We build small electric motors and sell them to makers of light robots and indexing tables. They ask for a 400 W AC servo motor with a built-in encoder, to drive one axis directly.

1. Volume is 50,000 a year. Factory cost is at most 55 euros without cables.
2. Torque is 1.27 N m continuous up to 3,000 rpm and 3.82 N m peak. Top speed is 5,000 rpm. The motor sits on a 250 x 250 x 6 mm aluminium plate, in air of 0 to 40 °C.
3. The customer's drive gives three phases at 200 to 230 V and at most 8.5 A. It also gives 5 V and an RS-485 pair for the encoder.
4. The encoder reads 17 bits a turn and knows its angle at power-on, without a battery.
5. The mounting face is 60 mm square, with four M5 bolts on a 70 mm circle and a 50 h7 pilot, 3 mm high.
6. The shaft is 14 h6 and ends 30 mm from that face, with a 5 x 5 x 20 key and an M5 thread 10 mm deep.
7. The shaft carries 245 N across it, 18 mm in front of the face, and 98 N pushing into the motor.
8. Behind the face the motor is at most 125 mm long. With plugs fitted it stands at most 55 mm above the shaft axis, and stays within the 60 mm square on the other three sides.
9. Mass is at most 1.4 kg without cables.
10. Protection is IP65. A gearbox's oil may stand against the shaft exit.
11. Both cables, 6.2 mm across, unplug from outside and leave toward the flange. They cannot be swapped or reversed, and earth connects first.
12. A service bench can change the encoder without disturbing the motor's bearings.

Two limits here: our clean bench takes small assemblies, not whole motors, and our moulding tools cannot unscrew threads.

## Design

**What 1.27 N m asks of a 60 mm square**

At 3,000 rpm, 1.27 N m x 314 rad/s is 400 W. The bolts take the corners of the square, so the active parts must fit the round space between them. I choose a permanent magnet motor with twelve teeth and ten poles. The stator is 55 mm outside and 32 mm inside, the rotor is 31 mm and the stack is 38 mm long. The pull on the rotor surface is then 1.27 / (2π x 0.0155² x 0.038) = 22 kPa continuous and 67 kPa at peak. That is hard work for a small motor, so the slots must be well filled with copper.

**Dividing up the length**

From the flange back come the front bearing, stator, rear bearing and encoder. They end at 113.5 mm. An encoder behind a flexible coupling is the usual safe choice, but a coupling only 12 mm long between rear shield and encoder would take the motor to 125.5 mm. A bare disc on the motor shaft is shorter. It would bring the whole motor to the clean bench, and the motor bearings' end play would eat into a 0.2 mm optical gap. I give the encoder its own bearings and a hollow spindle that fits over the shaft's tail.

**A stator that opens for winding**

Each tooth carries 60 turns of 0.5 mm wire. That is 11.8 mm² of copper in about 19 mm² of lined space, or 61 %. In a closed ring the slot mouth is about 2.1 mm wide, and a winding needle would also need a free lane down every slot. Twelve loose segments would solve that, but must be gathered and held true. I hinge the yoke instead. Behind eleven of the slots the sheet is cut through except for about 0.55 mm at the rim; behind the twelfth it is parted. The core opens flat, is wound, rolls shut and is welded along one seam.

The sheets are 0.5 mm M400-50A, stamped and interlocked. Sheets of 0.35 mm would lose less in the iron, but take 109 instead of 76 for each stack. The cost aim decides for 0.5 mm. Moulded caps insulate the tooth ends, and aramid paper lines the slots. A ring-shaped circuit board joins the coil ends in star.

**Magnets, balance and key**

Twenty NdFeB magnets sit in two rows. Twelve teeth and ten poles cog every 6°, so the rows are staggered by 3° and the main ripple cancels. One sheet shape serves both rows, because the front half of the stack is turned over. At 5,000 rpm a 3.2 g magnet pulls outward with about 12 N. The aramid band, 0.2 mm thick, then sees about 5 MPa. Brass rings at both ends give metal to drill for balance.

At peak torque the output key carries 3.82 / 0.007 = 546 N. Over 15 mm of straight flank, 2.5 mm deep in the C45 shaft, that is about 15 MPa.

**Carrying 245 N outside the bearings**

The bearings' middles lie 8 and 68 mm behind the face. A load 18 mm in front of it puts 245 x 86 / 60 = 351 N on the front bearing and 106 N on the rear one. The front bearing is a 6002, whose 15 mm bore just passes the 14 mm shaft end. With the 98 N thrust its equivalent load is about 380 N. Against a catalogue rating of 5.6 kN that gives about 18,000 hours at 3,000 rpm. Bending stress in the shaft is just under 20 MPa there, before the notch effect of the circlip groove. In the groove it is 18.3 MPa, and even a notch factor of 4 makes that only 73 MPa, against roughly 250 MPa that C45 endures in rotating bending.

The front bearing also locates the rotor, held by a circlip on the shaft and another in the bore. The 6001 behind floats against a wave washer, so heat can lengthen the shaft freely.

**Housing: cool, light and tight**

The frame is an aluminium extrusion between two die-cast shields, held by four long M3 screws. A cast frame would need draft: 1° over 58 mm is 1 mm a side, to be bored away from a wall of only 2.5 mm. A steel frame would weigh about 0.37 kg instead of 0.13 and take the motor to 1.44 kg, over the limit.

The frame is shrunk on the stator with 0.1 mm of interference. At 80 °C over room temperature, aluminium outgrows steel by 55 x 11e-6 x 80 = 0.05 mm, so half of the grip remains. A dowel also keeps the stator from turning. The corner flutes clear an 8.5 mm M5 screw head by 0.4 mm.

O-rings seal both shields, squeezed from 1 mm to 0.8. The FKM shaft seal has its lip facing outward, toward the gearbox's oil. The encoder cover is moulded in PBT-GF30, which needs no machining or paint.

**An encoder that comes off closed**

One step of 17 bits is 0.6 µm at the disc's 12.5 mm track, so the disc is centred by its own tracks before the glue cures. Three tracks of 512, 496 and 511 slits give the angle at power-on.

An M3 screw draws the spindle on to a 1 : 10 cone. A steel leaf spring stops the encoder's base from turning and gives way in every other direction, so the encoder follows the shaft without forcing its bearings. It also lets little heat through from the shield. For removal an M4 screw runs in the spindle's own thread, presses on the shaft's tail and lifts the encoder off.

**Two plugs on one side**

Both cables leave toward the flange, so the feedback cable must get past the power plug. In line it would run into that plug's hood. I set the plugs 7 mm and 8 mm to opposite sides of the axis, which leaves at least 0.4 mm between cable and plug.

Each socket has a shroud 6.5 mm high with one corner cut, left on one and right on the other. A wrong plug stops before it reaches a pin. The earth pin stands 1.5 mm higher than the phase pins, so that earth leads even when the plug tilts. The contacts are rated 10 A against the drive's 8.5 A. The gland threads are cut after moulding, because our tools cannot unscrew.

**Order of assembly and service**

The wound stator gets its frame, and its three leads are soldered to the ring board from behind. The front shield goes on the finished rotor, then the stator, the rear shield and the tie screws. The shaft's output end rests on an anvil while the encoder, already closed and tested, is drawn on to its cone. No bearing takes that force. Cover, plugs, shaft seal and key follow. For service the cover comes off on a loop of wire, and the encoder leaves in one piece. Its zero angle must then be stored again.

**Check against the brief**

- Volume: to be tested. Dies and moulds form most made parts, but the glands need 200,000 cut threads a year.
- Cost: not costed. The extruded frame, 0.5 mm sheets, single rotor sheet and moulded cover serve it. It must be priced against the 55 euros before release.
- Continuous torque: to be tested. A phase has about 2.1 ohms, so 2.6 A gives 3 x 2.6² x 2.1 = 43 W cold and about 60 W hot. I estimate 125 °C in the class F winding and 100 °C at the housing. No sensor guards the winding, and a blocked shaft could overheat it to the point of fire. The manual must therefore set the drive's overload trip to 2.6 A continuous. Whether the customer's drive has one must still be asked; if not, the winding needs a thermal switch. Before release the trip must be tested with the shaft held, which also has to show how long it may allow the peak current. The housing burns a hand at 100 °C, so the manual must also call for a ventilated guard round the motor on the customer's machine, and the heat test must include it, on the brief's plate in 40 °C air, with the iron loss that the sum leaves out.
- Peak torque: to be tested. The estimate is 7 A cold and 7.9 A hot, close to the drive's 8.5 A.
- Top speed on 200 V: to be tested. The estimated back EMF is 176 V between lines.
- Encoder: 17 bits and the angle at power-on are met by the chip and disc: 512 slits x 256 steps = 131,072, which is 17 bits. Its wires carry the drive's 5 V and RS-485 pair. That pair needs a driver of its own, which sits on the rear face of the encoder board. Accuracy when hot is to be tested.
- Flange and shaft end: met. The face is 60 mm square, with four 5.8 mm holes on 70 mm and a 50 h7 pilot 3 mm high. The shaft is 14 h6 x 30, with a 5 x 5 x 20 key and M5 x 10 deep.
- Shaft loads: met by the sums above. Grease life at 100 °C is to be tested.
- Size: met. Length is 113.5 mm of 125, and the power plug's gland nut stands 49.7 mm above the axis, of 55. Frame and cover foot are 60 mm across, so the other three sides stay within the square.
- Mass: met, 1.2 kg of 1.4.
- IP65 and oil: to be tested.
- Cables: met for direction and keying, and by this sum for earth. With the draft, the insert has 0.26 mm of play when the phase pins touch. Over 3.1 mm of guidance between the chamfers, a tilted plug gives 0.26 / 3.1 x (4.4 + 4.4) = 0.7 mm between the earth pin and the phase pin diagonally across, less than the 1.5 mm lead. A shroud only 4.5 mm high would guide over 1.1 mm and give 2.1 mm, and a phase could connect first. Before release the plug must still be tested tilted.
- Encoder exchange: met. The shields that hold the motor's bearings stay closed, and the M4 screw pushes only between spindle and shaft.

One weak spot remains for repair: the phase leads are soldered and the power socket is sealed in, so a stator is exchanged together with its frame.

design.py (build123d, millimetres) builds the pieces and their assembly, and ends with product, the parts list, where each made piece names the folder of its shop programs. Its other words: bodies: what moves as one, the first standing still; joins: how the copies of a body hold; joints: a tree, each at 0 in the pose drawn; cables: drawn only; order: each copy with the way it comes from, and how far; show: about six seconds of the product at work; in_place: wound, tied or threaded where it sits; yearly: how many are made in a year; spec: the ratings, loads, sizes and flows of such a product; drives: what moves each axis; tools: tool points with their payload; tolerances: datums, sizes and fits that matter, by piece. Part 1 of 3:

FILE: design.py
"""AC servo motor, 400 W, 200 V, 60 mm flange, with an optical encoder.

Round pieces are built along their own Z, which points from the shaft end to the encoder.
A size that ends in _AT is a station: millimetres behind the flange's mounting face.
"""
import functools
import math

from build123d import *


# Flange and body outline; the flange is the standard 60 mm servo flange, PCD 70 with a 50 h7 pilot
SQUARE, FLANGE_T, FLANGE_R = 60, 7, 4.5
BOLT_CIRCLE, BOLT_HOLE = 70, 5.8
PILOT_D, PILOT_H = 50, 3
FLAT_W, FLUTE_R, EDGE_R = 40, 5, 1.5
FRAME_AT, REAR_AT, BACK_AT, END_AT = 11, 69, 77, 113.5
SCREW_CIRCLE, COVER_SCREW_ANGLE = 63.6, 32
TIE_SCREW_ANGLE = 90 - COVER_SCREW_ANGLE
AXIS_HEIGHT = SQUARE / 2
FRAME_L, REAR_T = REAR_AT - FRAME_AT, BACK_AT - REAR_AT
M2, M2_CLEAR, M2_5, M2_5_CLEAR, M3, M3_CLEAR, M3_CORE = 2, 2.4, 2.5, 2.7, 3, 3.4, 2.5
PAN_HEADS = {2: (4, 1.6), 2.5: (5, 2.1), 3: (5.6, 2.4)}  # ISO 7045
CAP_HEADS = {2: (3.8, 1.5), 3: (5.5, 2.5)}  # ISO 4762: head and key
WASHER_D, WASHER_T, LOCK_WASHER_T, PLUG_WASHER_D, PLUG_WASHER_T = 6, 0.5, 1, 4.5, 0.3
DOWEL_D, DOWEL_L = 2, 3  # ISO 2338
DRAFT, CORE_DRAFT, LEAD_IN, SLIP, BOND_GAP = 1, 3, 0.4, 0.03, 0.02

# Shields and frame inside
REGISTER_D, REGISTER_DEPTH, SPIGOT_L = 56, 2.8, 2.6
SPIGOT_D = REGISTER_D - SLIP
ORING_BORE, ORING_CORD, GROOVE_D, GROOVE_W, GROOVE_FROM = 54, 1, 54.4, 1.3, 0.4
HOLLOW_D, FRONT_FLOOR, REAR_FLOOR, CAST_R = 52, 2.5, 3, 1.2
FRONT_HUB_D, FRONT_HUB_AT, REAR_HUB_D = 38, 15.5, 33
RIB_T, RIB_AT = 2, 9
PILOT_POCKET_CIRCLE, PILOT_POCKET_W, PILOT_POCKET_ARC, PILOT_POCKET_DEPTH = 36.5, 6, 52, 2.5
TIE_SCREW_L, TIE_TAP_DEPTH, TIE_DRILL_DEPTH = 70, 6.5, 8.2
FRAME_BORE = 54
WINDOW_W, RECESS_D, RECESS_DEPTH = 5.2, 48, 1
TIE_POCKET_R, TIE_POCKET_DEPTH = 3.3, 3

# Bearings as bore, outside, width; seal, circlip DIN 472 and wave washer
FRONT_BEARING, REAR_BEARING, ENCODER_BEARING = (15, 32, 9), (12, 28, 8), (10, 19, 5)
FRONT_BEARING_AT, REAR_BEARING_AT = 3.5, 64
SEAL_D, SEAL_W, FRONT_THROAT_D, RELIEF_D, RELIEF_DEPTH, REAR_THROAT_D = 24, 5, 22.6, 28, 0.5, 14
CIRCLIP_T, CIRCLIP_GROOVE_D, CIRCLIP_GROOVE_W = 1.2, 33.7, 1.3
JOURNAL_TIGHT, SPINDLE_TIGHT, REAR_SEAT_PLAY = 0.005, 0.003, 0.01
WAVE_OD, WAVE_ID, WAVE_T, WAVE_H, WAVE_FREE = 27.6, 23, 0.4, 1.2, 2  # the bearings' end play and minus widths open its room to 1.4
CIRCLIP_AT = FRONT_BEARING_AT + FRONT_BEARING[2]
WAVE_AT = REAR_BEARING_AT + REAR_BEARING[2]

# Circlips DIN 471 as groove, width, lug and plier hole
SHAFT_CLIP, SPINDLE_CLIP, CLIP_T, CLIP_GROOVE_W = (14.3, 2.2, 3.6, 1.7), (9.6, 1.8, 3.3, 1.5), 1, 1.1
SHIM_D, SHIM_T = 13, 0.5  # keeps the spindle circlip's lugs off the bearing's outer ring

# Stator: 12 teeth, 60 turns of 0.5 mm wire on each
# Its yoke is hinged between the teeth: the core is opened out flat for winding, rolled shut, and welded along one seam
TEETH, STATOR_D, STATOR_BORE, SHEET_T, SHEETS, STACK_AT = 12, 55, 32, 0.5, 76, 21
SHRINK_FIT = 0.1
TOOTH_W, SHOE_W, SHOE_R, NECK_R, YOKE_R, ROOT_R = 4.5, 6.2, 16.2, 16.9, 24.2, 0.25
HINGE_R, HINGE_L, HINGE_W, SLIT_W, SEAM_ANGLE = 26.7, 1.6, 0.6, 0.02, 285
INTERLOCK_D, INTERLOCK_H = 1.2, 0.25
CLOCK_AT, CLOCK_SIDE, CLOCK_HEIGHT, CLOCK_PLAY = 53.5, -3.5, 26.7, 0.1
END_SHEETS, END_BORE, CUFF_T, CUFF_L, CUFF_PLAY = 4, 34.2, 0.8, 1.9, 0.05
PEG_R, PEG_D, PEG_HOLE, PEG_L = 25.6, 1.2, 1.4, 1.6
LINER_T, LINER_PROUD, SADDLE_T, SADDLE_R, CHEEK_T, CHEEK_H, INSULATOR_R = 0.2, 2.5, 1, 0.5, 0.9, 4.5, 26.6
COIL_GAP, COIL_END = 0.5, 3.1
WIRE_D, TAIL_R, TAIL_ANGLE, TAIL_HOLE = 0.5, 21.2, 6.5, 1.1
RING_BOARD_OD, RING_BOARD_ID, RING_BOARD_T = 54, 34.5, 1.2
NOTCH_ANGLE, NOTCH_W, NOTCH_R = 105, 9, 23
FED_ENDS, PHASE_PAD_ANGLE = [(5, 1), (7, -1), (8, -1)], 11.5  # U, V, W as tooth and side
COIL_FROM, COIL_TO = NECK_R + LINER_T, YOKE_R - LINER_T
STACK_L = SHEETS * SHEET_T
STACK_END_AT = STACK_AT + STACK_L
RING_BOARD_AT = STACK_END_AT + CHEEK_H
TOOTH_PITCH = 360 / TEETH
SLOT_SLOPE = math.tan(math.radians(TOOTH_PITCH / 2))

# Rotor: 10 poles in two staggered rows
POLES, ROTOR_D, BAND_T, CORE_D, STAGGER = 10, 31, 0.2, 24.6, 3
MAGNET_ARC, MAGNET_EDGE, NIB_W, NIB_H = 32, 2.8, 0.7, 0.6
TAB_W, TAB_H, TAB_WAY_W, TAB_WAY_DEPTH, ROTOR_INTERLOCK_R = 4.95, 1, 5, 1.2, 10.2
BALANCE_D, BALANCE_T, BALANCE_RECESS_D, BALANCE_RECESS = 28, 3, 22.4, 0.3

# Shaft: 14 h6 end with a DIN 6885 A key and an M5 end thread
SHAFT_D, SHAFT_L, JOURNAL_AT, COLLAR_D, SEAT_D, SEAT_TIGHT = 14, 30, -5.5, 18, 16, 0.05
KEY_W, KEY_L, KEY_DEPTH, KEY_AT = 5, 20, 3, -18
KEYWAY_W = KEY_W - 0.03  # P9
END_THREAD, END_TAP_DEPTH, END_DRILL_D, END_DRILL_DEPTH = 5, 10, 4.2, 13

# The shaft's tail: a 1 : 10 cone, on which an M3 screw draws the encoder's hollow spindle tight
CONE_D, CONE_TAPER, CONE_TIGHT, CONE_AT, CONE_END_AT = 7.1, 1 / 10, 0.01, 72.5, 80.5
CONE_TAP_DEPTH, CONE_DRILL_DEPTH, CENTRE_D, CENTRE_SCREW_L = 7, 8.5, 3.8, 25

# Encoder
SPINDLE_AT, SPINDLE_L, SPINDLE_SHOULDER_D, CONE_DEPTH = 74.5, 29, 12, 7
HEAD_ROOM_D, HEAD_ROOM_DEPTH, JACK_THREAD, JACK_THREAD_L, JACK_CLEAR = 6.5, 3.5, 4, 6, 4.1  # counterbore DIN 974-1 for M3
BASE_D, BASE_AT, SKIRT_AT, DECK_AT, DECK_T, SKIRT_T = 46, 78.5, 82.5, 93, 3, 2.2
BASE_HUB_D, BASE_LIP_D, BASE_LIP_T, PRELOAD_OD, PRELOAD_ID = 23.4, 16.6, 1, 18.6, 15.4
ENCODER_SCREW_R, BOARD_SCREW_ANGLES = 18.8, (90, 210, 330)
DISC_D, DISC_BORE, DISC_T, DISC_SEAT_D, DISC_PLAY, TRACK_R, TRACK_PITCH = 30, 9, 1, 14, 0.2, 12.5, 1
CHIP_W, CHIP_H, RETICLE_T, RETICLE_GAP = 4, 0.9, 0.4, 0.2
EMITTER_D, EMITTER_FLANGE_D, EMITTER_H = 4.7, 5.4, 4.6  # TO-46
DUST_RING_ID, DUST_RING_LAP, DUST_BOSS_D, EMITTER_TUBE_L = 43.6, 1, 4.6, 4.5
DETECTOR_R, DETECTOR_W, DETECTOR_FROM, DETECTOR_T = 21.5, 24, 8, 1
DETECTOR_SCREWS, DETECTOR_DOWELS, DOWEL_HOLE = [(-8.2, -17), (8.2, -17)], [(-9.5, -11.5), (9.5, -11.5)], 2.05
HEADER_Y, HEADER_PITCH, HEADER_PINS, HEADER_HOLE, HEADER_W, STRIP_H = -19.6, 1.27, 6, 0.7, 2.1, 4.3
BOARD_AT, BOARD_T, BOARD_BORE, LED_PITCH, LED_HOLE = 102.5, 1.2, 10, 2.54, 0.8
LEAD_SOCKET, LEAD_PITCH = (13, 3), 1.25
LINE_DRIVER, DRIVER_W, DRIVER_H = (-12, 3), 3, 0.9
DISC_AT = DECK_AT + DETECTOR_T + CHIP_H + RETICLE_T + RETICLE_GAP
ENCODER_BEARINGS_AT = (BASE_AT, DECK_AT - BASE_LIP_T - ENCODER_BEARING[2])

# The leaf spring that keeps the encoder from turning
LEAF_T, LEAF_W, LEAF_BORE, BEAM_Y, BEAM_W, BEAM_SPAN, BEAM_GAP = 0.3, 32, 19, 17, 0.8, 26, 3
ANCHOR_R, ANCHOR_D, EAR_R, EAR_W, EAR_BEND_R, EAR_SCREW_AT, EAR_BOSS_T = 19.5, 6, 22, 8, 1.2, 86.5, 5

# Encoder cover
GASKET_T, GASKET_GAP, GASKET_ID = 1.25, 1, 50
COVER_D, COVER_WALL, COVER_DRAFT, COVER_EDGE_R = 57.4, 2, 0.6, 1
FOOT_T, LUG_H, LUG_W = 1.7, 4, 7
RIDGE_FROM, RIDGE_TO, RIDGE_WALL = -4, 13, 1.6
COVER_AT = BACK_AT + GASKET_GAP
COVER_L = END_AT - COVER_AT

# Plugs: station, offset to the far side and height over the axis of each pad; pads as length, width
POWER_AT, POWER_SIDE, POWER_TOP, POWER_PAD = 60, -7, 33.5, (18, 26)
FEEDBACK_AT, FEEDBACK_SIDE, FEEDBACK_TOP, FEEDBACK_PAD = 102, 8, 32.5, (19, 25)
PLUG_L, PLUG_W, PLUG_R, PLUG_BASE_H, PLUG_SCREWS = 17.8, 23, 4, 8.5, (10, 16)
HOOD_W, HOOD_H, HOOD_SIDE_R, HOOD_BACK_R, SCALLOP_R = 15, 15.2, 3.2, 4, 2.4
NECK_D, NECK_PITCH, NECK_H, NECK_FROM, NECK_TO = 12, 1, 8.7, 10.4, 14.8  # no mould here unscrews, so both gland threads are cut
NECK_COLLAR_D, COLLAR_TO = 12.8, 9.5
NUT_D, NUT_L, NUT_RIBBED_L, NUT_RIBS, NUT_NOSE_D = 15, 10, 5.8, 40, 10.5
CABLE_D, CABLE_HOLE = 6.2, 6.6
POWER_PAD_H = POWER_TOP - SQUARE / 2

# Plugs and sockets inside; a keyed shroud stands over the pins, and guides the insert before they touch
INSERT_L, INSERT_W, INSERT_R, INSERT_H, INSERT_FLANGE_T, INSERT_PLAY, KEY_CUT = 8.8, 8, 1, 7.6, 0.9, 0.2, 1.6
WELL_X, WELL_WALL, WELL_H, WELL_FLOOR = 0.6, 0.9, 6.5, 1.5
PIN_D, PIN_PITCH, PIN_L, PIN_COLLAR_D, PIN_COLLAR_T, PIN_TAIL, PIN_DEPTH = 1, 4.4, 3.5, 1.5, 0.5, 2.2, 0.5
CONTACT_D, CONTACT_FROM, CONTACT_TO, CONTACT_FLOAT = 1.6, 0.5, 10, 0.15
LANCE_W, LANCE_H, LANCE_L, LANCE_TO = 0.5, 0.4, 2.5, 4
PLUG_GASKET_T, PLUG_GASKET_GAP, PLUG_RIM = 1.5, 1.2, 1
BUSH_D, BUSH_L, BUSH_SQUEEZE, NUT_MOUTH_D, NUT_MOUTH_L = 8.6, 8.5, 0.25, 12.4, 0.6
THREAD_INSERT_D, THREAD_INSERT_L, SHORT_INSERT_L = 3, 4, 3
BOSS_D, BOSS_HOLE_DEPTH, STUD_D, STUD_L, STUD_POCKET_D, STUD_POCKET_DEPTH = 5.6, 3.8, 4.6, 1.1, 4.7, 1.2
SOCKET_SCREWS, SOCKET_HEAD_ROOM, SOCKET_SCREW_DEPTH = [(0, -7.2), (0.4, 7.2)], 4.2, 2.1  # the far screw's tip passes behind the stack
EARTH_LEAD, EARTH_TAIL, EARTH_HOLE = 1.5, 1.4, 1.1  # the lead outdoes the plug's tilt
TAG_T, TAG_W, TAG_FINGER_W, TAG_SPAN, TAG_ANGLE = 0.4, 4.6, 2.4, 3.7, 12

UP = (Align.CENTER, Align.CENTER, Align.MIN)
DOWN = (Align.CENTER, Align.CENTER, Align.MAX)


def polar(radius, angle):
    return radius * math.cos(math.radians(angle)), radius * math.sin(math.radians(angle))


def turned_by(point, angle):
    return tuple(Vector(point).rotate(Axis.Z, angle))[:2]


def lean(height, angle=DRAFT):
    return height * math.tan(math.radians(angle))


QUARTERS = (0, 90, 180, 270)
BOLTS = [polar(BOLT_CIRCLE / 2, 45 + a) for a in QUARTERS]
TIE_SCREWS = [polar(SCREW_CIRCLE / 2, TIE_SCREW_ANGLE + a) for a in QUARTERS]
COVER_SCREWS = [polar(SCREW_CIRCLE / 2, COVER_SCREW_ANGLE + a) for a in QUARTERS]
ANCHORS = [(0, side * ANCHOR_R) for side in (-1, 1)]
BOARD_SCREWS = [polar(ENCODER_SCREW_R, a) for a in BOARD_SCREW_ANGLES]
PLUG_HOLES = [(i * PLUG_SCREWS[0] / 2, j * PLUG_SCREWS[1] / 2) for i in (-1, 1) for j in (-1, 1)]
TOOTH_ANGLES = [k * TOOTH_PITCH for k in range(TEETH)]
PHASE_PAD_ANGLES = [tooth * TOOTH_PITCH + side * PHASE_PAD_ANGLE for tooth, side in FED_ENDS]
PHASE_PADS = [polar(TAIL_R, a) for a in PHASE_PAD_ANGLES]
COIL_ENDS = [polar(TAIL_R, a + side * TAIL_ANGLE) for a in TOOTH_ANGLES for side in (-1, 1)]
POWER_PINS = [(WELL_X + i * PIN_PITCH / 2, j * PIN_PITCH / 2) for i, j in ((1, -1), (1, 1), (-1, 1), (-1, -1))]  # U, V, W, earth
*PHASE_PINS, EARTH_PIN = POWER_PINS
FEEDBACK_PINS = [*POWER_PINS, (WELL_X, 0)]  # 5 V, ground, the data pair, shield
EARTH_SCREW = tuple(pin - span for pin, span in zip(EARTH_PIN, polar(TAG_SPAN, TAG_ANGLE)))
HEADER_XS = [(k - (HEADER_PINS - 1) / 2) * HEADER_PITCH for k in range(HEADER_PINS)]


def outline(points, plane=Plane.XY):
    """A closed outline through (u, v) or (u, v, corner radius)."""
    with BuildSketch(plane) as shape:
        with BuildLine():
            Polyline(*[p[:2] for p in points], close=True)
        make_face()
        for u, v, radius in (p for p in points if len(p) == 3):
            fillet(shape.vertices().sort_by_distance((u, v, 0))[0], radius)
    return shape.sketch


def half_section(points):
    """The section to revolve, from (radius, z)."""
    return outline(points, Plane.XZ)


def to_axis(points):
    """The section between a turned contour and the axis."""
    return half_section([(0, points[0][1]), *points, (0, points[-1][1])])


def ring_section(inside, outside, z, length):
    return half_section([(inside / 2, z), (outside / 2, z), (outside / 2, z + length), (inside / 2, z + length)])


def fluted_outline():
    """The body's square, with a flute in each corner for the mounting bolts."""
    with BuildSketch() as shape:
        Rectangle(SQUARE, FLAT_W)
        Rectangle(FLAT_W, SQUARE)
        corners = shape.vertices().sort_by_distance((0, 0, 0))
        fillet(corners[4:], EDGE_R)
        fillet(shape.vertices().sort_by_distance((0, 0, 0))[:4], FLUTE_R)
    return shape.sketch


def screw_corners(screws, radius=TIE_POCKET_R, z=0):
    """The patch round each of four screws, running out to the side and to the flute."""
    x, y = screws[0]
    with BuildSketch(Plane.XY.offset(z)) as shape:
        with PolarLocations(0, 4), Locations((x + radius / 2, y + radius / 2)):
            RectangleRounded(3 * radius, 3 * radius, radius)
    return shape.sketch


def spigot(face, way):
    """The contour of a shield's spigot, from its tip back to the joint face."""
    tip = face + way * SPIGOT_L
    return [(SPIGOT_D / 2 - LEAD_IN, tip), (SPIGOT_D / 2, tip - way * LEAD_IN), (SPIGOT_D / 2, face)]


def seat(diameter, mouth, floor):
    """The contour of a bored seat, from its chamfered mouth to its floor."""
    way = math.copysign(LEAD_IN, floor - mouth)
    return [(diameter / 2 + LEAD_IN, mouth), (diameter / 2, mouth + way), (diameter / 2, floor)]


# Turned contours as (radius, z)
PILOT = [(PILOT_D / 2 - LEAD_IN, -PILOT_H), (PILOT_D / 2, LEAD_IN - PILOT_H), (PILOT_D / 2, 0)]
SEAL_SEAT = seat(SEAL_D, -PILOT_H, SEAL_W - PILOT_H)
FRONT_SEAT = [*seat(FRONT_BEARING[1] + BOND_GAP, FRONT_HUB_AT, FRONT_BEARING_AT), (RELIEF_D / 2, FRONT_BEARING_AT),
              (RELIEF_D / 2, FRONT_BEARING_AT - RELIEF_DEPTH), (FRONT_THROAT_D / 2, FRONT_BEARING_AT - RELIEF_DEPTH),
              (FRONT_THROAT_D / 2, SEAL_W - PILOT_H)]
REAR_SEAT = [*seat(REAR_BEARING[1] + REAR_SEAT_PLAY, REAR_BEARING_AT - REAR_AT, WAVE_AT + WAVE_H - REAR_AT),
             (REAR_THROAT_D / 2, WAVE_AT + WAVE_H - REAR_AT), (REAR_THROAT_D / 2, REAR_T)]
FRAME_FRONT = [*seat(REGISTER_D, 0, REGISTER_DEPTH), (FRAME_BORE / 2, REGISTER_DEPTH)]
FRAME_REAR = [*seat(REGISTER_D, FRAME_L, FRAME_L - REGISTER_DEPTH), (STATOR_D / 2, FRAME_L - REGISTER_DEPTH - 0.6),
              (STATOR_D / 2, STACK_AT - FRAME_AT), (FRAME_BORE / 2, STACK_AT - FRAME_AT)]
BASE_H, SKIRT_Z = DECK_AT - BASE_AT, SKIRT_AT - BASE_AT
BASE_SEAT = [*seat(ENCODER_BEARING[1] + BOND_GAP, 0, BASE_H - BASE_LIP_T), (BASE_LIP_D / 2, BASE_H - BASE_LIP_T), (BASE_LIP_D / 2, BASE_H)]


def steps(*stages):
    """A stepped shaft's contour from its end inward; each stage is (diameter, from, to) and starts with a chamfer."""
    points = []
    for diameter, start, stop in stages:
        way = math.copysign(LEAD_IN, stop - start)
        if points and diameter / 2 - points[-1][0] < 2 * LEAD_IN:  # a low step: a square face for a hub, then a gentle cone for a seal's lip
            points += [((diameter - LEAD_IN) / 2, start), (diameter / 2, start + 2 * way), (diameter / 2, stop)]
        else:
            points += [(diameter / 2 - LEAD_IN, start), (diameter / 2, start + way), (diameter / 2, stop)]
    return points


def cone_radius(station):
    return (CONE_D - CONE_TAPER * (station - CONE_AT)) / 2


SHAFT_FRONT = [(SHAFT_D, -SHAFT_L, JOURNAL_AT), (FRONT_BEARING[0] + JOURNAL_TIGHT, JOURNAL_AT, CIRCLIP_AT), (COLLAR_D + SEAT_TIGHT, CIRCLIP_AT, STACK_AT)]
SHAFT_REAR = [(REAR_BEARING[0] + JOURNAL_TIGHT, CONE_AT, REAR_BEARING_AT), (SEAT_D + SEAT_TIGHT, REAR_BEARING_AT, STACK_AT)]
SHAFT_CONE = [(cone_radius(CONE_END_AT) - LEAD_IN, CONE_END_AT), *[(cone_radius(z), z) for z in (CONE_END_AT - LEAD_IN, CONE_AT)]]
DISC_Z, SHOULDER_Z, CLIP_Z = DISC_AT - SPINDLE_AT, DECK_AT - BASE_LIP_T - SPINDLE_AT, BASE_AT - SHIM_T - SPINDLE_AT
JACK_Z = CONE_DEPTH + JACK_THREAD_L
SPINDLE_FRONT = [(ENCODER_BEARING[0] + SPINDLE_TIGHT, 0, SHOULDER_Z), (SPINDLE_SHOULDER_D, SHOULDER_Z, DISC_Z - 1.5), (DISC_SEAT_D, DISC_Z - 1.5, DISC_Z)]
SPINDLE_REAR = [(DISC_BORE - DISC_PLAY, SPINDLE_L, DISC_Z)]
SPINDLE_CONE = [(cone_radius(SPINDLE_AT) + LEAD_IN, 0), *[(cone_radius(SPINDLE_AT + z) - CONE_TIGHT / 2, z) for z in (LEAD_IN, CONE_DEPTH)]]


# ---------------------------------------------------------------- housing

def make_front_shield():
    tip = FRAME_AT + SPIGOT_L
    with BuildPart() as shield:
        with BuildSketch():
            RectangleRounded(SQUARE, SQUARE, FLANGE_R)
        extrude(amount=FLANGE_T, taper=DRAFT)
        extrude(fluted_outline(), amount=FRAME_AT, taper=DRAFT)
        revolve(to_axis(PILOT), Axis.Z)
        revolve(to_axis(spigot(FRAME_AT, 1)), Axis.Z)
        Cylinder(HOLLOW_D / 2 - 1, FRONT_HUB_AT, align=UP)
        # the hollow between bearing hub and wall, with four ribs
        hub, wall = FRONT_HUB_D / 2, HOLLOW_D / 2
        revolve(half_section([(hub, FRONT_HUB_AT), (hub + lean(FRONT_HUB_AT - FRONT_FLOOR, CORE_DRAFT), FRONT_FLOOR, CAST_R),
                              (wall - lean(tip - FRONT_FLOOR, CORE_DRAFT), FRONT_FLOOR, CAST_R), (wall, tip), (wall, FRONT_HUB_AT)]),
                Axis.Z, mode=Mode.SUBTRACT)
        with BuildSketch(Plane.XY.offset(RIB_AT)):
            with PolarLocations((hub + wall) / 2, 4, start_angle=45):
                Rectangle(wall - hub, RIB_T)
        extrude(amount=FRONT_FLOOR - RIB_AT, taper=-CORE_DRAFT)
        # pockets that even out the pilot's wall
        with BuildSketch(Plane.XY.offset(-PILOT_H)):
            for a in QUARTERS:
                with BuildLine(mode=Mode.PRIVATE):
                    arc = CenterArc((0, 0), PILOT_POCKET_CIRCLE / 2, a - PILOT_POCKET_ARC / 2, PILOT_POCKET_ARC)
                SlotArc(arc, PILOT_POCKET_W)
        extrude(amount=PILOT_POCKET_DEPTH, dir=(0, 0, 1), taper=2 * CORE_DRAFT, mode=Mode.SUBTRACT)
        revolve(to_axis([*FRONT_SEAT, *SEAL_SEAT[::-1]]), Axis.Z, mode=Mode.SUBTRACT)
        revolve(ring_section(FRONT_THROAT_D, CIRCLIP_GROOVE_D, CIRCLIP_AT, CIRCLIP_GROOVE_W), Axis.Z, mode=Mode.SUBTRACT)
        revolve(ring_section(GROOVE_D, REGISTER_D, FRAME_AT + GROOVE_FROM, GROOVE_W), Axis.Z, mode=Mode.SUBTRACT)
        with Locations(*BOLTS):
            Hole(BOLT_HOLE / 2)
        with Locations((0, 0, FRAME_AT)), Locations(*TIE_SCREWS):
            Cylinder(M3 / 2, TIE_TAP_DEPTH, align=DOWN, mode=Mode.SUBTRACT)
            Cylinder(M3_CORE / 2, TIE_DRILL_DEPTH, align=DOWN, mode=Mode.SUBTRACT)
    return shield.part


# The frame's top face, with x along the motor and y to the far side, about the power plug's middle
FRAME_TOP = Plane((POWER_SIDE, SQUARE / 2, POWER_AT - FRAME_AT), x_dir=(0, 0, 1), z_dir=(0, 1, 0))
CLOCK_PIN = (CLOCK_AT - POWER_AT, CLOCK_SIDE - POWER_SIDE)
WINDOW_ARMS = [((WELL_X, PIN_PITCH / 2), 0), ((WELL_X + PIN_PITCH / 2, 0), 90)]


def make_stator_frame():
    with BuildPart() as frame:
        extrude(fluted_outline(), amount=FRAME_L)
        revolve(to_axis([*FRAME_FRONT, *FRAME_REAR[::-1]]), Axis.Z, mode=Mode.SUBTRACT)
        with Locations(*TIE_SCREWS):
            Hole(M3_CLEAR / 2)
        # under the power socket: a window round the phase pins, pockets for its studs, tapped holes, and holes for dowel and earth pin
        with BuildSketch(FRAME_TOP):
            for middle, angle in WINDOW_ARMS:
                with Locations(middle):
                    SlotCenterToCenter(PIN_PITCH, WINDOW_W, rotation=angle)
        extrude(amount=-10, mode=Mode.SUBTRACT)
        with Locations(FRAME_TOP):
            for places, diameter, depth in ((PLUG_HOLES, STUD_POCKET_D, STUD_POCKET_DEPTH), (SOCKET_SCREWS, M2, 10), ([EARTH_SCREW], M2_5, 10),
                                            ([CLOCK_PIN], DOWEL_D, 10), ([EARTH_PIN], EARTH_HOLE, EARTH_TAIL)):
                with Locations(*places):
                    Hole(diameter / 2, depth)
    return frame.part


def rear_hollow():
    """The section of the hollow between the rear shield's bearing hub and its wall."""
    hub, wall, hub_end = REAR_HUB_D / 2, HOLLOW_D / 2, REAR_BEARING_AT - REAR_AT
    return half_section([(hub, hub_end), (hub + lean(REAR_FLOOR - hub_end, CORE_DRAFT), REAR_FLOOR, CAST_R),
                         (wall - lean(REAR_FLOOR + SPIGOT_L, CORE_DRAFT), REAR_FLOOR, CAST_R), (wall, -SPIGOT_L), (wall, hub_end)])


def leaf_recess():
    """The room in which the leaf spring flexes, round the two pads that it is screwed to."""
    with BuildPart() as recess:
        with BuildSketch(Plane.XY.offset(REAR_T)) as shape:
            Circle(RECESS_D / 2)
            for x, y in ANCHORS:
                SlotCenterPoint((x, 1.5 * y), (x, y), ANCHOR_D, mode=Mode.SUBTRACT)
            fillet(shape.vertices().sort_by_distance((0, 0, 0))[-5:].filter_by(lambda v: abs(v.X) < ANCHOR_D), CAST_R)
        extrude(amount=-RECESS_DEPTH, taper=2 * CORE_DRAFT)
    return recess.part


def make_rear_shield():
    with BuildPart() as shield:
        extrude(fluted_outline(), amount=REAR_T, taper=DRAFT)
        extrude(screw_corners(TIE_SCREWS, z=REAR_T - TIE_POCKET_DEPTH), amount=TIE_POCKET_DEPTH, taper=-CORE_DRAFT, mode=Mode.SUBTRACT)
        # spigot, bearing hub, hollow and the leaf spring's recess
        revolve(to_axis(spigot(0, -1)), Axis.Z)
        Cylinder(HOLLOW_D / 2 - 1, REAR_AT - REAR_BEARING_AT, align=DOWN)
        revolve(rear_hollow(), Axis.Z, mode=Mode.SUBTRACT)
        revolve(to_axis(REAR_SEAT), Axis.Z, mode=Mode.SUBTRACT)
        add(leaf_recess(), mode=Mode.SUBTRACT)
        revolve(ring_section(GROOVE_D, REGISTER_D, -GROOVE_FROM - GROOVE_W, GROOVE_W), Axis.Z, mode=Mode.SUBTRACT)
        for places, diameter in ((TIE_SCREWS, M3_CLEAR), (COVER_SCREWS, M3), (ANCHORS, M2_5)):
            with Locations(*places):
                Hole(diameter / 2)
    return shield.part


# ---------------------------------------------------------------- stator

def whole_slot(half):
    """A slot's outline from the half that lies beside the tooth on the X axis."""
    other = [(*turned_by((p[0], -p[1]), TOOTH_PITCH), *p[2:]) for p in half[-2::-1]]
    return [*half, *other]


SLOT = whole_slot([(STATOR_BORE / 2 - 1.2, SHOE_W / 2), (SHOE_R, SHOE_W / 2), (NECK_R, TOOTH_W / 2, ROOT_R),
                   (YOKE_R, TOOTH_W / 2, ROOT_R), (YOKE_R, YOKE_R * SLOT_SLOPE)])
END_TOOTH_W, END_YOKE_R = TOOTH_W - 2 * (CUFF_T + CUFF_PLAY), YOKE_R + CUFF_T
END_SLOT = whole_slot([(STATOR_BORE / 2, END_TOOTH_W / 2), (END_YOKE_R, END_TOOTH_W / 2, ROOT_R), (END_YOKE_R, END_YOKE_R * SLOT_SLOPE)])
HINGE_ANGLES = [a + TOOTH_PITCH / 2 for a in TOOTH_ANGLES]


def rim_groove(middle, floor, width, angle=0):
    return [(*turned_by((middle + side * width / 2, floor + rise), angle), ROOT_R) for side, rise in ((-1, 0), (1, 0), (1, 1.5), (-1, 1.5))]


# One groove runs on the frame's dowel; the other takes the place of a hinge, and holds the seam's weld
RIM_GROOVES = [rim_groove(CLOCK_SIDE, CLOCK_HEIGHT - CLOCK_PLAY, DOWEL_D + CLOCK_PLAY), rim_groove(0, HINGE_R - HINGE_W / 2, HINGE_L, SEAM_ANGLE - 90)]


def interlocked(shape, places):
    """A sheet with half-sheared pegs, which the die presses into the pits of the next sheet."""
    with BuildPart() as sheet:
        extrude(shape, amount=SHEET_T)
        with Locations(*places):
            Cylinder(INTERLOCK_D / 2, SHEET_T + INTERLOCK_H, align=UP)
            Cylinder(INTERLOCK_D / 2, INTERLOCK_H, align=UP, mode=Mode.SUBTRACT)
    return sheet.part


PEGS = [polar(PEG_R, a) for a in TOOTH_ANGLES]


def stator_sheet(slot_points, bore):
    slot, *grooves = [outline(points) for points in (slot_points, *RIM_GROOVES)]
    with BuildSketch() as shape:
        Circle((STATOR_D + SHRINK_FIT) / 2)
        Circle(bore / 2, mode=Mode.SUBTRACT)
        with PolarLocations(0, TEETH):
            add(slot, mode=Mode.SUBTRACT)
        with PolarLocations(HINGE_R, TEETH, start_angle=HINGE_ANGLES[0]):  # the yoke is sheared through up to the relief behind each hinge
            SlotOverall(HINGE_L, HINGE_W, rotation=90, mode=Mode.SUBTRACT)
            Rectangle(HINGE_R - YOKE_R, SLIT_W, align=(Align.MAX, Align.CENTER), mode=Mode.SUBTRACT)
        add(grooves, mode=Mode.SUBTRACT)
    return interlocked(shape.sketch, PEGS)


def make_stator_lamination():
    return stator_sheet(SLOT, STATOR_BORE)


def make_end_lamination():
    """Its wider slots make room for the insulators' cuffs."""
    return stator_sheet(END_SLOT, END_BORE)


LINED_W, CAP_HALF_W = TOOTH_W + 2 * LINER_T, YOKE_R * SLOT_SLOPE - 0.1


def make_slot_liner():
    """Folded shut round one side of a coil, so that it also parts the phases. It laps both cuffs and stands 2.5 beyond the stack; z = 0 is the middle of the stack."""
    def coil_side(grow, *corner):
        near, far, foot = COIL_FROM - grow, COIL_TO + grow, LINED_W / 2 - grow
        return outline([(near, foot), (far, foot, *corner), *[(x, x * SLOT_SLOPE - COIL_GAP / 2 + grow) for x in (far, near)]])

    with BuildPart() as liner:
        extrude(coil_side(LINER_T, ROOT_R), amount=STACK_L / 2 + LINER_PROUD)
        extrude(coil_side(0), amount=STACK_L, mode=Mode.SUBTRACT)
        with Locations(((COIL_FROM + COIL_TO) / 2, 0, STACK_L / 2 + SADDLE_T - SADDLE_R)):  # the wire turns over the saddle here
            Box(COIL_TO - COIL_FROM, LINED_W, LINER_PROUD, align=UP, mode=Mode.SUBTRACT)
        mirror(about=Plane.XY)
    return liner.part


def make_tooth_insulator():
    """Caps one end of a tooth: a saddle between two cheeks, a cuff that reaches into both slots, and a peg for the connection board."""
    half = TOOTH_W / 2
    cuff = outline([(NECK_R, half - CUFF_T), (END_YOKE_R, half - CUFF_T, ROOT_R), (END_YOKE_R, CAP_HALF_W), (YOKE_R, CAP_HALF_W),
                    (YOKE_R, half), (NECK_R, half)])
    with BuildPart() as cap:
        extrude(outline([(-half, 0), (half, 0), (half, SADDLE_T, SADDLE_R), (-half, SADDLE_T, SADDLE_R)], Plane.YZ.offset(NECK_R - CHEEK_T / 2)),
                amount=YOKE_R - NECK_R + CHEEK_T)
        with BuildSketch():
            with Locations((YOKE_R, 0)):
                Rectangle(INSULATOR_R, 2 * CAP_HALF_W, align=(Align.MIN, Align.CENTER))
            Circle(INSULATOR_R, mode=Mode.INTERSECT)
        extrude(amount=SADDLE_T, taper=DRAFT)
        with BuildSketch():
            with Locations((NECK_R - CHEEK_T / 2, 0)):
                inner_cheek = Rectangle(CHEEK_T, SHOE_W + 1)
            with Locations((YOKE_R + CHEEK_T / 2, 0)):
                Rectangle(CHEEK_T, 2 * CAP_HALF_W - 0.2)
            with Locations((PEG_R, 0)):
                Rectangle(1.8, 2)
        extrude(amount=CHEEK_H, taper=COVER_DRAFT)
        with BuildSketch():
            add(cuff)
            mirror(about=Plane.XZ)
            add(inner_cheek)
        extrude(amount=CUFF_L, dir=(0, 0, -1))
        with Locations((PEG_R, 0, CHEEK_H)):
            Cone(PEG_D / 2, PEG_D / 2 - 0.1, PEG_L, align=UP)
        with Locations((PEG_R + 1, 0)):  # clears the last sheet's interlock
            Box(INTERLOCK_D + 2.4, INTERLOCK_D + 0.4, INTERLOCK_H + 0.1, align=UP, mode=Mode.SUBTRACT)
    return cap.part


def make_coil():
    """The winding of one tooth as a solid, with its two ends; z = 0 is the middle of the stack."""
    window = STACK_L + 2 * SADDLE_T
    with BuildPart() as coil:
        for radius in (COIL_FROM, COIL_TO):
            width = 2 * radius * SLOT_SLOPE - COIL_GAP
            build = min((width - LINED_W) / 2, COIL_END)
            with BuildSketch(Plane.YZ.offset(radius)):
                RectangleRounded(width, window + 2 * build, build + SADDLE_R)
        loft(ruled=True)
        with BuildSketch(Plane.YZ):
            RectangleRounded(LINED_W, window, SADDLE_R)
        extrude(amount=STATOR_D / 2, mode=Mode.SUBTRACT)
        with Locations(*[(x + (TAIL_HOLE - WIRE_D) / 3, y, window / 2) for x, y in COIL_ENDS[:2]]):
            Cylinder(WIRE_D / 2, CHEEK_H - SADDLE_T + RING_BOARD_T + 0.5, align=UP)
    return coil.part


def make_connection_board():
    with BuildPart() as board:
        with BuildSketch():
            Circle(RING_BOARD_OD / 2)
            Circle(RING_BOARD_ID / 2, mode=Mode.SUBTRACT)
            with PolarLocations(NOTCH_R + NOTCH_W / 2, 1, start_angle=NOTCH_ANGLE):  # the phase leads pass here
                RectangleRounded(NOTCH_W, NOTCH_W, 1, mode=Mode.SUBTRACT)
            for places, diameter in ((PEGS, PEG_HOLE), (COIL_ENDS + PHASE_PADS, TAIL_HOLE)):
                with Locations(*places):
                    Circle(diameter / 2, mode=Mode.SUBTRACT)
        extrude(amount=RING_BOARD_T)
    return board.part


# ---------------------------------------------------------------- rotor

KEYWAY_FLOOR = Plane((0, SHAFT_D / 2 - KEY_DEPTH, KEY_AT), x_dir=(0, 0, 1), z_dir=(0, 1, 0))
TAB_WAY_FLOOR = Plane((0, SEAT_D / 2 - TAB_WAY_DEPTH, (STACK_AT + REAR_BEARING_AT) / 2), x_dir=(0, 0, 1), z_dir=(0, 1, 0))
TAB_WAY_L = REAR_BEARING_AT - STACK_AT + TAB_WAY_W


def make_shaft():
    with BuildPart() as shaft:
        revolve(to_axis([*steps(*SHAFT_FRONT), *steps(*SHAFT_REAR)[::-1], *SHAFT_CONE[::-1]]), Axis.Z)
        revolve(ring_section(SHAFT_CLIP[0], COLLAR_D, FRONT_BEARING_AT - CLIP_GROOVE_W, CLIP_GROOVE_W), Axis.Z, mode=Mode.SUBTRACT)
        for floor, length, width in ((KEYWAY_FLOOR, KEY_L, KEYWAY_W), (TAB_WAY_FLOOR, TAB_WAY_L, TAB_WAY_W)):
            with BuildSketch(floor):
                SlotOverall(length, width)
            extrude(amount=KEY_DEPTH, mode=Mode.SUBTRACT)
        with Locations((0, 0, -SHAFT_L)):
            Cylinder(END_THREAD / 2, END_TAP_DEPTH, align=UP, mode=Mode.SUBTRACT)
            Cylinder(END_DRILL_D / 2, END_DRILL_DEPTH, align=UP, mode=Mode.SUBTRACT)
        with Locations((0, 0, CONE_END_AT)):
            CounterSinkHole(M3 / 2, CENTRE_D / 2, CONE_TAP_DEPTH, counter_sink_angle=60)
            Cylinder(M3_CORE / 2, CONE_DRILL_DEPTH, align=DOWN, mode=Mode.SUBTRACT)
    return shaft.part


ROTOR_INTERLOCKS = [polar(ROTOR_INTERLOCK_R, 45 + a) for a in QUARTERS]


def make_rotor_lamination():
    """The poles stand half the stagger off the tab, so the front half of the stack is simply turned over."""
    with BuildSketch() as shape:
        Circle(CORE_D / 2)
        with PolarLocations(CORE_D / 2, POLES, start_angle=180 / POLES + STAGGER / 2):
            RectangleRounded(2 * NIB_H, NIB_W, ROOT_R)  # nibs space the magnets and take their torque
        Circle(SEAT_D / 2, mode=Mode.SUBTRACT)
        with Locations((0, SEAT_D / 2)):
            RectangleRounded(TAB_W, 2 * TAB_H, ROOT_R)
    return interlocked(shape.sketch, ROTOR_INTERLOCKS)


def make_magnet():
    inner, half = CORE_D / 2, MAGNET_ARC / 2
    with BuildPart() as magnet:
        with BuildSketch():
            with BuildLine():
                back = ThreePointArc(polar(inner, half), (inner, 0), polar(inner, -half))
                crown = ThreePointArc(polar(inner + MAGNET_EDGE, -half), (ROTOR_D / 2 - BAND_T, 0), polar(inner + MAGNET_EDGE, half))
                Line(back @ 1, crown @ 0)
                Line(crown @ 1, back @ 0)
            make_face()
        extrude(amount=STACK_L / 2, dir=(0, 0, 1))
    return magnet.part


def make_magnet_band():
    with BuildPart() as band:
        revolve(ring_section(ROTOR_D - 2 * BAND_T, ROTOR_D, 0, STACK_L), Axis.Z)
    return band.part


def balance_bore(bore):
    """From the face that lies on the stack, where a recess clears the interlocks."""
    return [(BALANCE_RECESS_D / 2, 0), (BALANCE_RECESS_D / 2, BALANCE_RECESS), *seat(bore, BALANCE_RECESS, BALANCE_T)]


def make_balance_ring(bore=SEAT_D):
    with BuildPart() as ring:
        revolve(half_section([*balance_bore(bore), (BALANCE_D / 2, BALANCE_T), (BALANCE_D / 2, 0)]), Axis.Z)
    return ring.part


def make_front_balance_ring():
    return make_balance_ring(COLLAR_D)


# ---------------------------------------------------------------- encoder

def make_encoder_shaft():
    """With the centre screw out, an M4 x 30 in the thread behind the cone bears on the shaft's tail, and jacks it off."""
    with BuildPart() as shaft:
        revolve(to_axis([*steps(*SPINDLE_FRONT), *steps(*SPINDLE_REAR)[::-1]]), Axis.Z)
        revolve(to_axis(SPINDLE_CONE), Axis.Z, mode=Mode.SUBTRACT)
        revolve(ring_section(SPINDLE_CLIP[0], DISC_SEAT_D, CLIP_Z - CLIP_GROOVE_W, CLIP_GROOVE_W), Axis.Z, mode=Mode.SUBTRACT)
        with Locations((0, 0, SPINDLE_L)):
            CounterBoreHole(JACK_CLEAR / 2, HEAD_ROOM_D / 2, HEAD_ROOM_DEPTH, SPINDLE_L - JACK_Z)
            Hole(JACK_THREAD / 2)
    return shaft.part


EAR_ROOT, EAR_SCREW_Z, EAR_END, EAR_SLOT = EAR_R - EAR_BEND_R, EAR_SCREW_AT - BACK_AT, 3.2, 0.8


def leaf_plate(reach):
    """A stiff ring with two arms that reach so far. It hangs on each anchor by two slender beams."""
    with BuildSketch() as shape:
        RectangleRounded(LEAF_W, 2 * BEAM_Y + BEAM_W, EDGE_R)
        Rectangle(2 * reach, EAR_W)
        for x, y in ANCHORS:
            SlotCenterPoint((x, y / 2), (x, y), ANCHOR_D)
        fillet([v for v in shape.vertices() if (round(abs(v.X), 2), round(abs(v.Y), 2)) in ((LEAF_W / 2, EAR_W / 2), (ANCHOR_D / 2, BEAM_Y + BEAM_W / 2))], 1)
        with GridLocations(0, 2 * BEAM_Y - BEAM_W - BEAM_GAP, 1, 2):
            RectangleRounded(BEAM_SPAN, BEAM_GAP, 1, mode=Mode.SUBTRACT)
        Circle(LEAF_BORE / 2, mode=Mode.SUBTRACT)
        with Locations(*ANCHORS):
            Circle(M2_5_CLEAR / 2, mode=Mode.SUBTRACT)
    return shape.sketch


def make_leaf_spring():
    """Stiff against turning, and soft every other way: the encoder rides on the shaft, and little heat reaches it from the shield."""
    top = EAR_SCREW_Z + EAR_END
    ear = outline([(EAR_ROOT - 1, 0), (EAR_R + LEAF_T, 0, EAR_BEND_R + LEAF_T), (EAR_R + LEAF_T, top), (EAR_R, top), (EAR_R, LEAF_T, EAR_BEND_R),
                   (EAR_ROOT - 1, LEAF_T)], Plane.XZ)
    with BuildPart() as leaf:
        extrude(ear, amount=EAR_W / 2, both=True)
        fillet(leaf.edges().filter_by(Axis.X).group_by(Axis.Z)[-1], 1)
        with BuildSketch(Plane.YZ):  # the slot takes up how far the spindle goes on its cone
            with Locations((0, EAR_SCREW_Z)):
                SlotCenterToCenter(EAR_SLOT, M2_5_CLEAR, rotation=90)
        extrude(amount=BASE_D, mode=Mode.SUBTRACT)
        mirror(about=Plane.YZ)
        extrude(leaf_plate(EAR_ROOT), amount=LEAF_T)
    return leaf.part


BASE_RIM = steps((DUST_RING_ID - 0.2, BASE_H, BASE_H - DUST_RING_LAP - 0.3))
BASE_SKIRT = steps((BASE_D, SKIRT_Z, BASE_RIM[-1][1]))
EAR_SEATS = [Plane((side * EAR_R, 0, EAR_SCREW_AT - BASE_AT), z_dir=(side, 0, 0)) for side in (-1, 1)]


def encoder_base_body():
    """A deck with a bearing hub, and a skirt with a boss for each ear of the leaf spring."""
    inner, under = BASE_D / 2 - SKIRT_T, BASE_H - DECK_T
    with BuildPart() as base:
        revolve(half_section([(inner, SKIRT_Z), *BASE_SKIRT, *BASE_RIM[::-1], *BASE_SEAT[::-1], (BASE_HUB_D / 2, 0),
                              (BASE_HUB_D / 2 + lean(under, CORE_DRAFT), under, CAST_R),
                              (inner - lean(under - SKIRT_Z, CORE_DRAFT), under, CAST_R)]), Axis.Z)
        with BuildSketch(Plane.XY.offset(SKIRT_Z)):
            with PolarLocations(EAR_R - EAR_BOSS_T, 2):
                RectangleRounded(EAR_BOSS_T - 0.5, ANCHOR_D, 1, align=(Align.MIN, Align.CENTER))
        extrude(amount=under - SKIRT_Z, taper=-CORE_DRAFT)
    return base.part


def detector_relief():
    """The room in the deck under the detector board's solder joints."""
    with BuildPart() as relief:
        with BuildSketch(Plane.XY.offset(BASE_H - 1)):
            with Locations((0, -15.6)):
                RectangleRounded(11, 10, 1.5)
        extrude(amount=2, taper=-2 * CORE_DRAFT)
    return relief.part


def make_encoder_base():
    with BuildPart() as base:
        add(encoder_base_body())
        add(detector_relief(), mode=Mode.SUBTRACT)
        with Locations(*EAR_SEATS):
            Box(BASE_D, BASE_D, SKIRT_T, align=UP, mode=Mode.SUBTRACT)
            Cylinder(M2_5 / 2, EAR_BOSS_T + 1, align=DOWN, mode=Mode.SUBTRACT)
        with Locations((0, 0, BASE_H)):
            for places, diameter in ((BOARD_SCREWS + DETECTOR_SCREWS, M2), (DETECTOR_DOWELS, DOWEL_D)):
                with Locations(*places):
                    Hole(diameter / 2, DECK_T + CAST_R)
    return base.part


def make_code_disc():
    """Three tracks of 512, 496 and 511 slits: their phases against each other give the absolute angle at power-on."""
    with BuildPart() as disc:
        revolve(ring_section(DISC_BORE, DISC_D, 0, DISC_T), Axis.Z)
        with BuildSketch():  # about one in eight of the slits in the chromium
            for lane, slits in ((1, 64), (0, 56), (-1, 63)):
                with PolarLocations(TRACK_R + lane * TRACK_PITCH, slits):
                    Rectangle(0.8 * TRACK_PITCH, 0.6)
        extrude(amount=0.05, mode=Mode.SUBTRACT)
    return disc.part


def make_detector_board():
    with BuildPart() as board:
        with BuildSketch() as shape:
            Circle(DETECTOR_R)
            with Locations((0, -DETECTOR_FROM)):
                Rectangle(DETECTOR_W, DETECTOR_R, align=(Align.CENTER, Align.MAX), mode=Mode.INTERSECT)
            fillet(shape.vertices(), 1)
            with Locations(*DETECTOR_SCREWS):
                Circle(M2_CLEAR / 2, mode=Mode.SUBTRACT)
            with Locations(*DETECTOR_DOWELS):
                Circle(DOWEL_HOLE / 2, mode=Mode.SUBTRACT)
            with Locations(*[(x, HEADER_Y) for x in HEADER_XS]):
                Circle(HEADER_HOLE / 2, mode=Mode.SUBTRACT)
        extrude(amount=DETECTOR_T)
    return board.part


DUST_RING_H = BOARD_AT - DECK_AT

def make_dust_ring():
    """Closes the disc's room, spaces the encoder board and holds the emitter over the track; z = 0 is the base's deck."""
    inner, outer, shelf = DUST_RING_ID / 2, BASE_D / 2, 1.2
    slope = lean(DUST_RING_H + DUST_RING_LAP, COVER_DRAFT)
    with BuildPart() as ring:
        revolve(half_section([(inner, -DUST_RING_LAP), (outer, -DUST_RING_LAP), (outer + slope, DUST_RING_H), (inner - slope, DUST_RING_H)]), Axis.Z)
        with BuildSketch(Plane.XY.offset(DUST_RING_H)):
            for angle in BOARD_SCREW_ANGLES:
                SlotCenterPoint(polar(ENCODER_SCREW_R + 0.7, angle), polar(ENCODER_SCREW_R, angle), DUST_BOSS_D)
        extrude(amount=-DUST_RING_H, taper=COVER_DRAFT)
        with Locations(*BOARD_SCREWS):
            Cone(M2_CLEAR / 2, M2_CLEAR / 2 + slope, DUST_RING_H, align=UP, mode=Mode.SUBTRACT)
        with BuildSketch(Plane.XY.offset(DUST_RING_H)):
            with Locations((0, 4.5 - TRACK_R)):
                RectangleRounded(13, BASE_D / 2, 3, align=(Align.CENTER, Align.MAX))
            Circle(outer - 0.5, mode=Mode.INTERSECT)
            with Locations((0, HEADER_Y)):  # guides the socket strip on to the header
                RectangleRounded(8.8, 3, 0.4, mode=Mode.SUBTRACT)
        extrude(amount=-shelf)
        with Locations((0, -TRACK_R, DUST_RING_H)):  # takes the emitter's TO-46 can
            Cone(EMITTER_D / 2 + 1.2, EMITTER_D / 2 + 1.3, EMITTER_TUBE_L, align=DOWN)
            Cone(EMITTER_D / 2 + 0.05, EMITTER_D / 2 + 0.1, EMITTER_TUBE_L, align=DOWN, mode=Mode.SUBTRACT)
            Cylinder(EMITTER_FLANGE_D / 2 + 0.2, 0.5, align=DOWN, mode=Mode.SUBTRACT)
    return ring.part


def make_encoder_board():
    with BuildPart() as board:
        with BuildSketch():
            Circle(BASE_D / 2)
            Circle(BOARD_BORE / 2, mode=Mode.SUBTRACT)  # a key reaches the centre screw with the encoder closed
            with Locations(*BOARD_SCREWS):
                Circle(M2_CLEAR / 2, mode=Mode.SUBTRACT)
            with Locations(*[(x, HEADER_Y) for x in HEADER_XS]):
                Circle(HEADER_HOLE / 2, mode=Mode.SUBTRACT)
            with Locations((-LED_PITCH / 2, -TRACK_R), (LED_PITCH / 2, -TRACK_R)):
                Circle(LED_HOLE / 2, mode=Mode.SUBTRACT)
        extrude(amount=BOARD_T)
    return board.part


# ---------------------------------------------------------------- cover

# The cover's pad, with x along the motor and y to the far side, about the feedback plug's middle
COVER_PAD = Plane((FEEDBACK_SIDE, FEEDBACK_TOP, FEEDBACK_AT - COVER_AT), x_dir=(0, 0, 1), z_dir=(0, 1, 0))
COVER_WELL = COVER_PAD.shift_origin(COVER_PAD.from_local_coords((WELL_X, 0)))
WELL_L, WELL_W = INSERT_L + INSERT_PLAY, INSERT_W + INSERT_PLAY
SOCKET_L, SOCKET_W, SOCKET_R = WELL_L + 2 * WELL_WALL, WELL_W + 2 * WELL_WALL, INSERT_R + WELL_WALL


@functools.cache
def cover_room():
    """The room inside the cover, with a channel under the ridge."""
    depth, inner, plug_z = COVER_L - COVER_WALL, COVER_D / 2 - COVER_WALL, FEEDBACK_AT - COVER_AT
    with BuildPart() as room:
        with BuildSketch():
            with Locations(((RIDGE_FROM + RIDGE_TO) / 2, SQUARE / 2 - RIDGE_WALL)):
                RectangleRounded(RIDGE_TO - RIDGE_FROM - 2 * RIDGE_WALL, 12, 1, align=(Align.CENTER, Align.MAX))
        extrude(amount=plug_z + FEEDBACK_PAD[0] / 2 - COVER_WALL, taper=COVER_DRAFT)
        with BuildSketch(Plane.XY.offset(plug_z - PLUG_SCREWS[0] / 2 - THREAD_INSERT_D)):  # a ledge closes the near inserts' holes
            with Locations((FEEDBACK_SIDE - PLUG_SCREWS[1] / 2, inner)):
                Rectangle(2 * THREAD_INSERT_D, 8)
        extrude(amount=FEEDBACK_PAD[0], taper=-COVER_DRAFT, mode=Mode.SUBTRACT)
        revolve(to_axis([(inner, 0), (inner - lean(depth, COVER_DRAFT), depth, COVER_EDGE_R)]), Axis.Z)
    return room.part


def make_encoder_cover():
    with BuildPart() as cover:
        with BuildSketch() as foot:
            add(fluted_outline())
            with PolarLocations(0, 4), Locations((FLAT_W / 2 - LUG_W + 1, SQUARE / 2 - LUG_W)):
                Rectangle(LUG_W + 1, LUG_W, align=(Align.MIN, Align.MIN), mode=Mode.SUBTRACT)  # clears the tie screws
        extrude(amount=FOOT_T, taper=COVER_DRAFT)
        with BuildSketch():
            with PolarLocations(0, 4), Locations((SQUARE / 2, FLAT_W / 2)):
                Rectangle(LUG_W - 1, LUG_W, align=(Align.MAX, Align.MAX))
                Rectangle(LUG_W + 4, LUG_W - 1, align=(Align.MAX, Align.MAX))
            add(foot.sketch, mode=Mode.INTERSECT)
        extrude(amount=LUG_H, taper=COVER_DRAFT)
        with BuildSketch():  # a stop under each lug bears on the shield and sets the gasket's squeeze
            add(screw_corners(COVER_SCREWS, WASHER_D / 2 - 0.1))
            add(foot.sketch, mode=Mode.INTERSECT)
        extrude(amount=-GASKET_GAP, taper=COVER_DRAFT)
        revolve(to_axis([(COVER_D / 2, 0), (COVER_D / 2 - lean(COVER_L, COVER_DRAFT), COVER_L, COVER_EDGE_R)]), Axis.Z)
        extrude(outline([(RIDGE_FROM - lean(10), SQUARE / 2 - 10), (RIDGE_TO + lean(10), SQUARE / 2 - 10),
                         (RIDGE_TO, SQUARE / 2, EDGE_R), (RIDGE_FROM, SQUARE / 2, EDGE_R)]), amount=FEEDBACK_AT - COVER_AT)
        with BuildSketch(COVER_PAD):
            RectangleRounded(*FEEDBACK_PAD, 1)
        extrude(amount=-15, taper=-DRAFT)
        add(cover_room(), mode=Mode.SUBTRACT)
        with Locations(*COVER_SCREWS):
            Cone(M3_CLEAR / 2, M3_CLEAR / 2 + lean(LUG_H), LUG_H, align=UP, mode=Mode.SUBTRACT)
            Cylinder(M3_CLEAR / 2, GASKET_GAP, align=DOWN, mode=Mode.SUBTRACT)
        # the socket's seat with a notch for its gate, its window, blind holes for the thread inserts, and pockets that core the pad
        with BuildSketch(COVER_WELL):
            RectangleRounded(SOCKET_L + 0.2, SOCKET_W + 0.2, SOCKET_R + 0.1)
            with Locations((0, -SOCKET_W / 2)):
                RectangleRounded(2.4, 4.4, 0.6)
        extrude(amount=-WELL_FLOOR, taper=DRAFT, mode=Mode.SUBTRACT)
        with BuildSketch(COVER_WELL):
            RectangleRounded(WELL_L, WELL_W, INSERT_R)
        extrude(amount=-12, taper=DRAFT, mode=Mode.SUBTRACT)
        for x, y in PLUG_HOLES:
            with BuildSketch(COVER_PAD):
                with Locations((x, y)):
                    Circle(THREAD_INSERT_D / 2)
            extrude(amount=-8.5 if y > 0 else -THREAD_INSERT_L - 1, taper=COVER_DRAFT, mode=Mode.SUBTRACT)
        for side, depth in ((1, 7.5), (-1, 4)):
            with BuildSketch(COVER_PAD):
                with Locations((0, side * 7.7)):
                    RectangleRounded(4, 2.9, 0.5)
            extrude(amount=-depth, taper=DRAFT, mode=Mode.SUBTRACT)
    return cover.part


def make_cover_gasket():
    with BuildPart() as gasket:
        with BuildSketch():
            add(fluted_outline())
            offset(amount=-0.2)
            for screws in (TIE_SCREWS, COVER_SCREWS):
                add(screw_corners(screws), mode=Mode.SUBTRACT)
            Circle(GASKET_ID / 2, mode=Mode.SUBTRACT)
        extrude(amount=GASKET_T)
        inside = COVER_D / 2 - COVER_WALL - 0.1  # a lip centres the cover
        revolve(half_section([(inside - 1.4, GASKET_T), (inside, GASKET_T), (inside - 0.3, GASKET_T + 2), (inside - 1.2, GASKET_T + 2)]), Axis.Z)
    return gasket.part


# ---------------------------------------------------------------- sockets and plugs; z = 0 is the pad's top

def well_plane(z):
    return Plane((WELL_X, 0, z), x_dir=(1, 0, 0))


def keyed_outline(length, width, hand, z):
    """An insert's outline. The cut corner lies left on the power plug and right on the feedback plug."""
    x, y = length / 2, width / 2
    points = [(-x, -y, INSERT_R), (x, -y, INSERT_R), (x, y, INSERT_R), (KEY_CUT - x, y), (-x, y - KEY_CUT)]
    return outline([(p[0], hand * p[1], *p[2:]) for p in points[::hand]], well_plane(z))


PIN_R, EARTH_PIN_DEPTH = PIN_D / 2, POWER_PAD_H - TAG_T - PIN_COLLAR_T


def pin_contour(length, tail):
    return [(PIN_R, -PIN_COLLAR_T - tail), (PIN_R, -PIN_COLLAR_T), (PIN_COLLAR_D / 2, -PIN_COLLAR_T), (PIN_COLLAR_D / 2, 0),
            (PIN_R, 0), (PIN_R, length - LEAD_IN), (PIN_R - 0.2, length)]


PIN, LONG_PIN = pin_contour(PIN_L, PIN_TAIL), pin_contour(PIN_L - PIN_DEPTH + EARTH_PIN_DEPTH + EARTH_LEAD, EARTH_TAIL)


@functools.cache
def make_socket_pin():
    with BuildPart() as pin:
        revolve(to_axis(PIN), Axis.Z)
    return pin.part


def make_earth_pin():  # stands on the earth tag, and meets the plug before the phases do
    with BuildPart() as pin:
        revolve(to_axis(LONG_PIN), Axis.Z)
    return pin.part


def pin_set(places):
    """A socket's pins, whose collars its floor is moulded round."""
    return Compound([Pos(*p, -PIN_DEPTH) * make_socket_pin() for p in places])


def socket_well(hand):
    """A floor with the keyed shroud on it."""
    with BuildPart() as well:
        with BuildSketch(well_plane(0)) as foot:
            RectangleRounded(SOCKET_L, SOCKET_W, SOCKET_R)
        extrude(amount=WELL_H, taper=COVER_DRAFT)
        extrude(foot.sketch, amount=-WELL_FLOOR, taper=DRAFT)
        extrude(keyed_outline(WELL_L, WELL_W, hand, WELL_H), amount=-WELL_H, taper=COVER_DRAFT, mode=Mode.SUBTRACT)
        chamfer(well.faces().sort_by(Axis.Z)[-1].inner_wires()[0].edges(), 0.3)
    return well.part
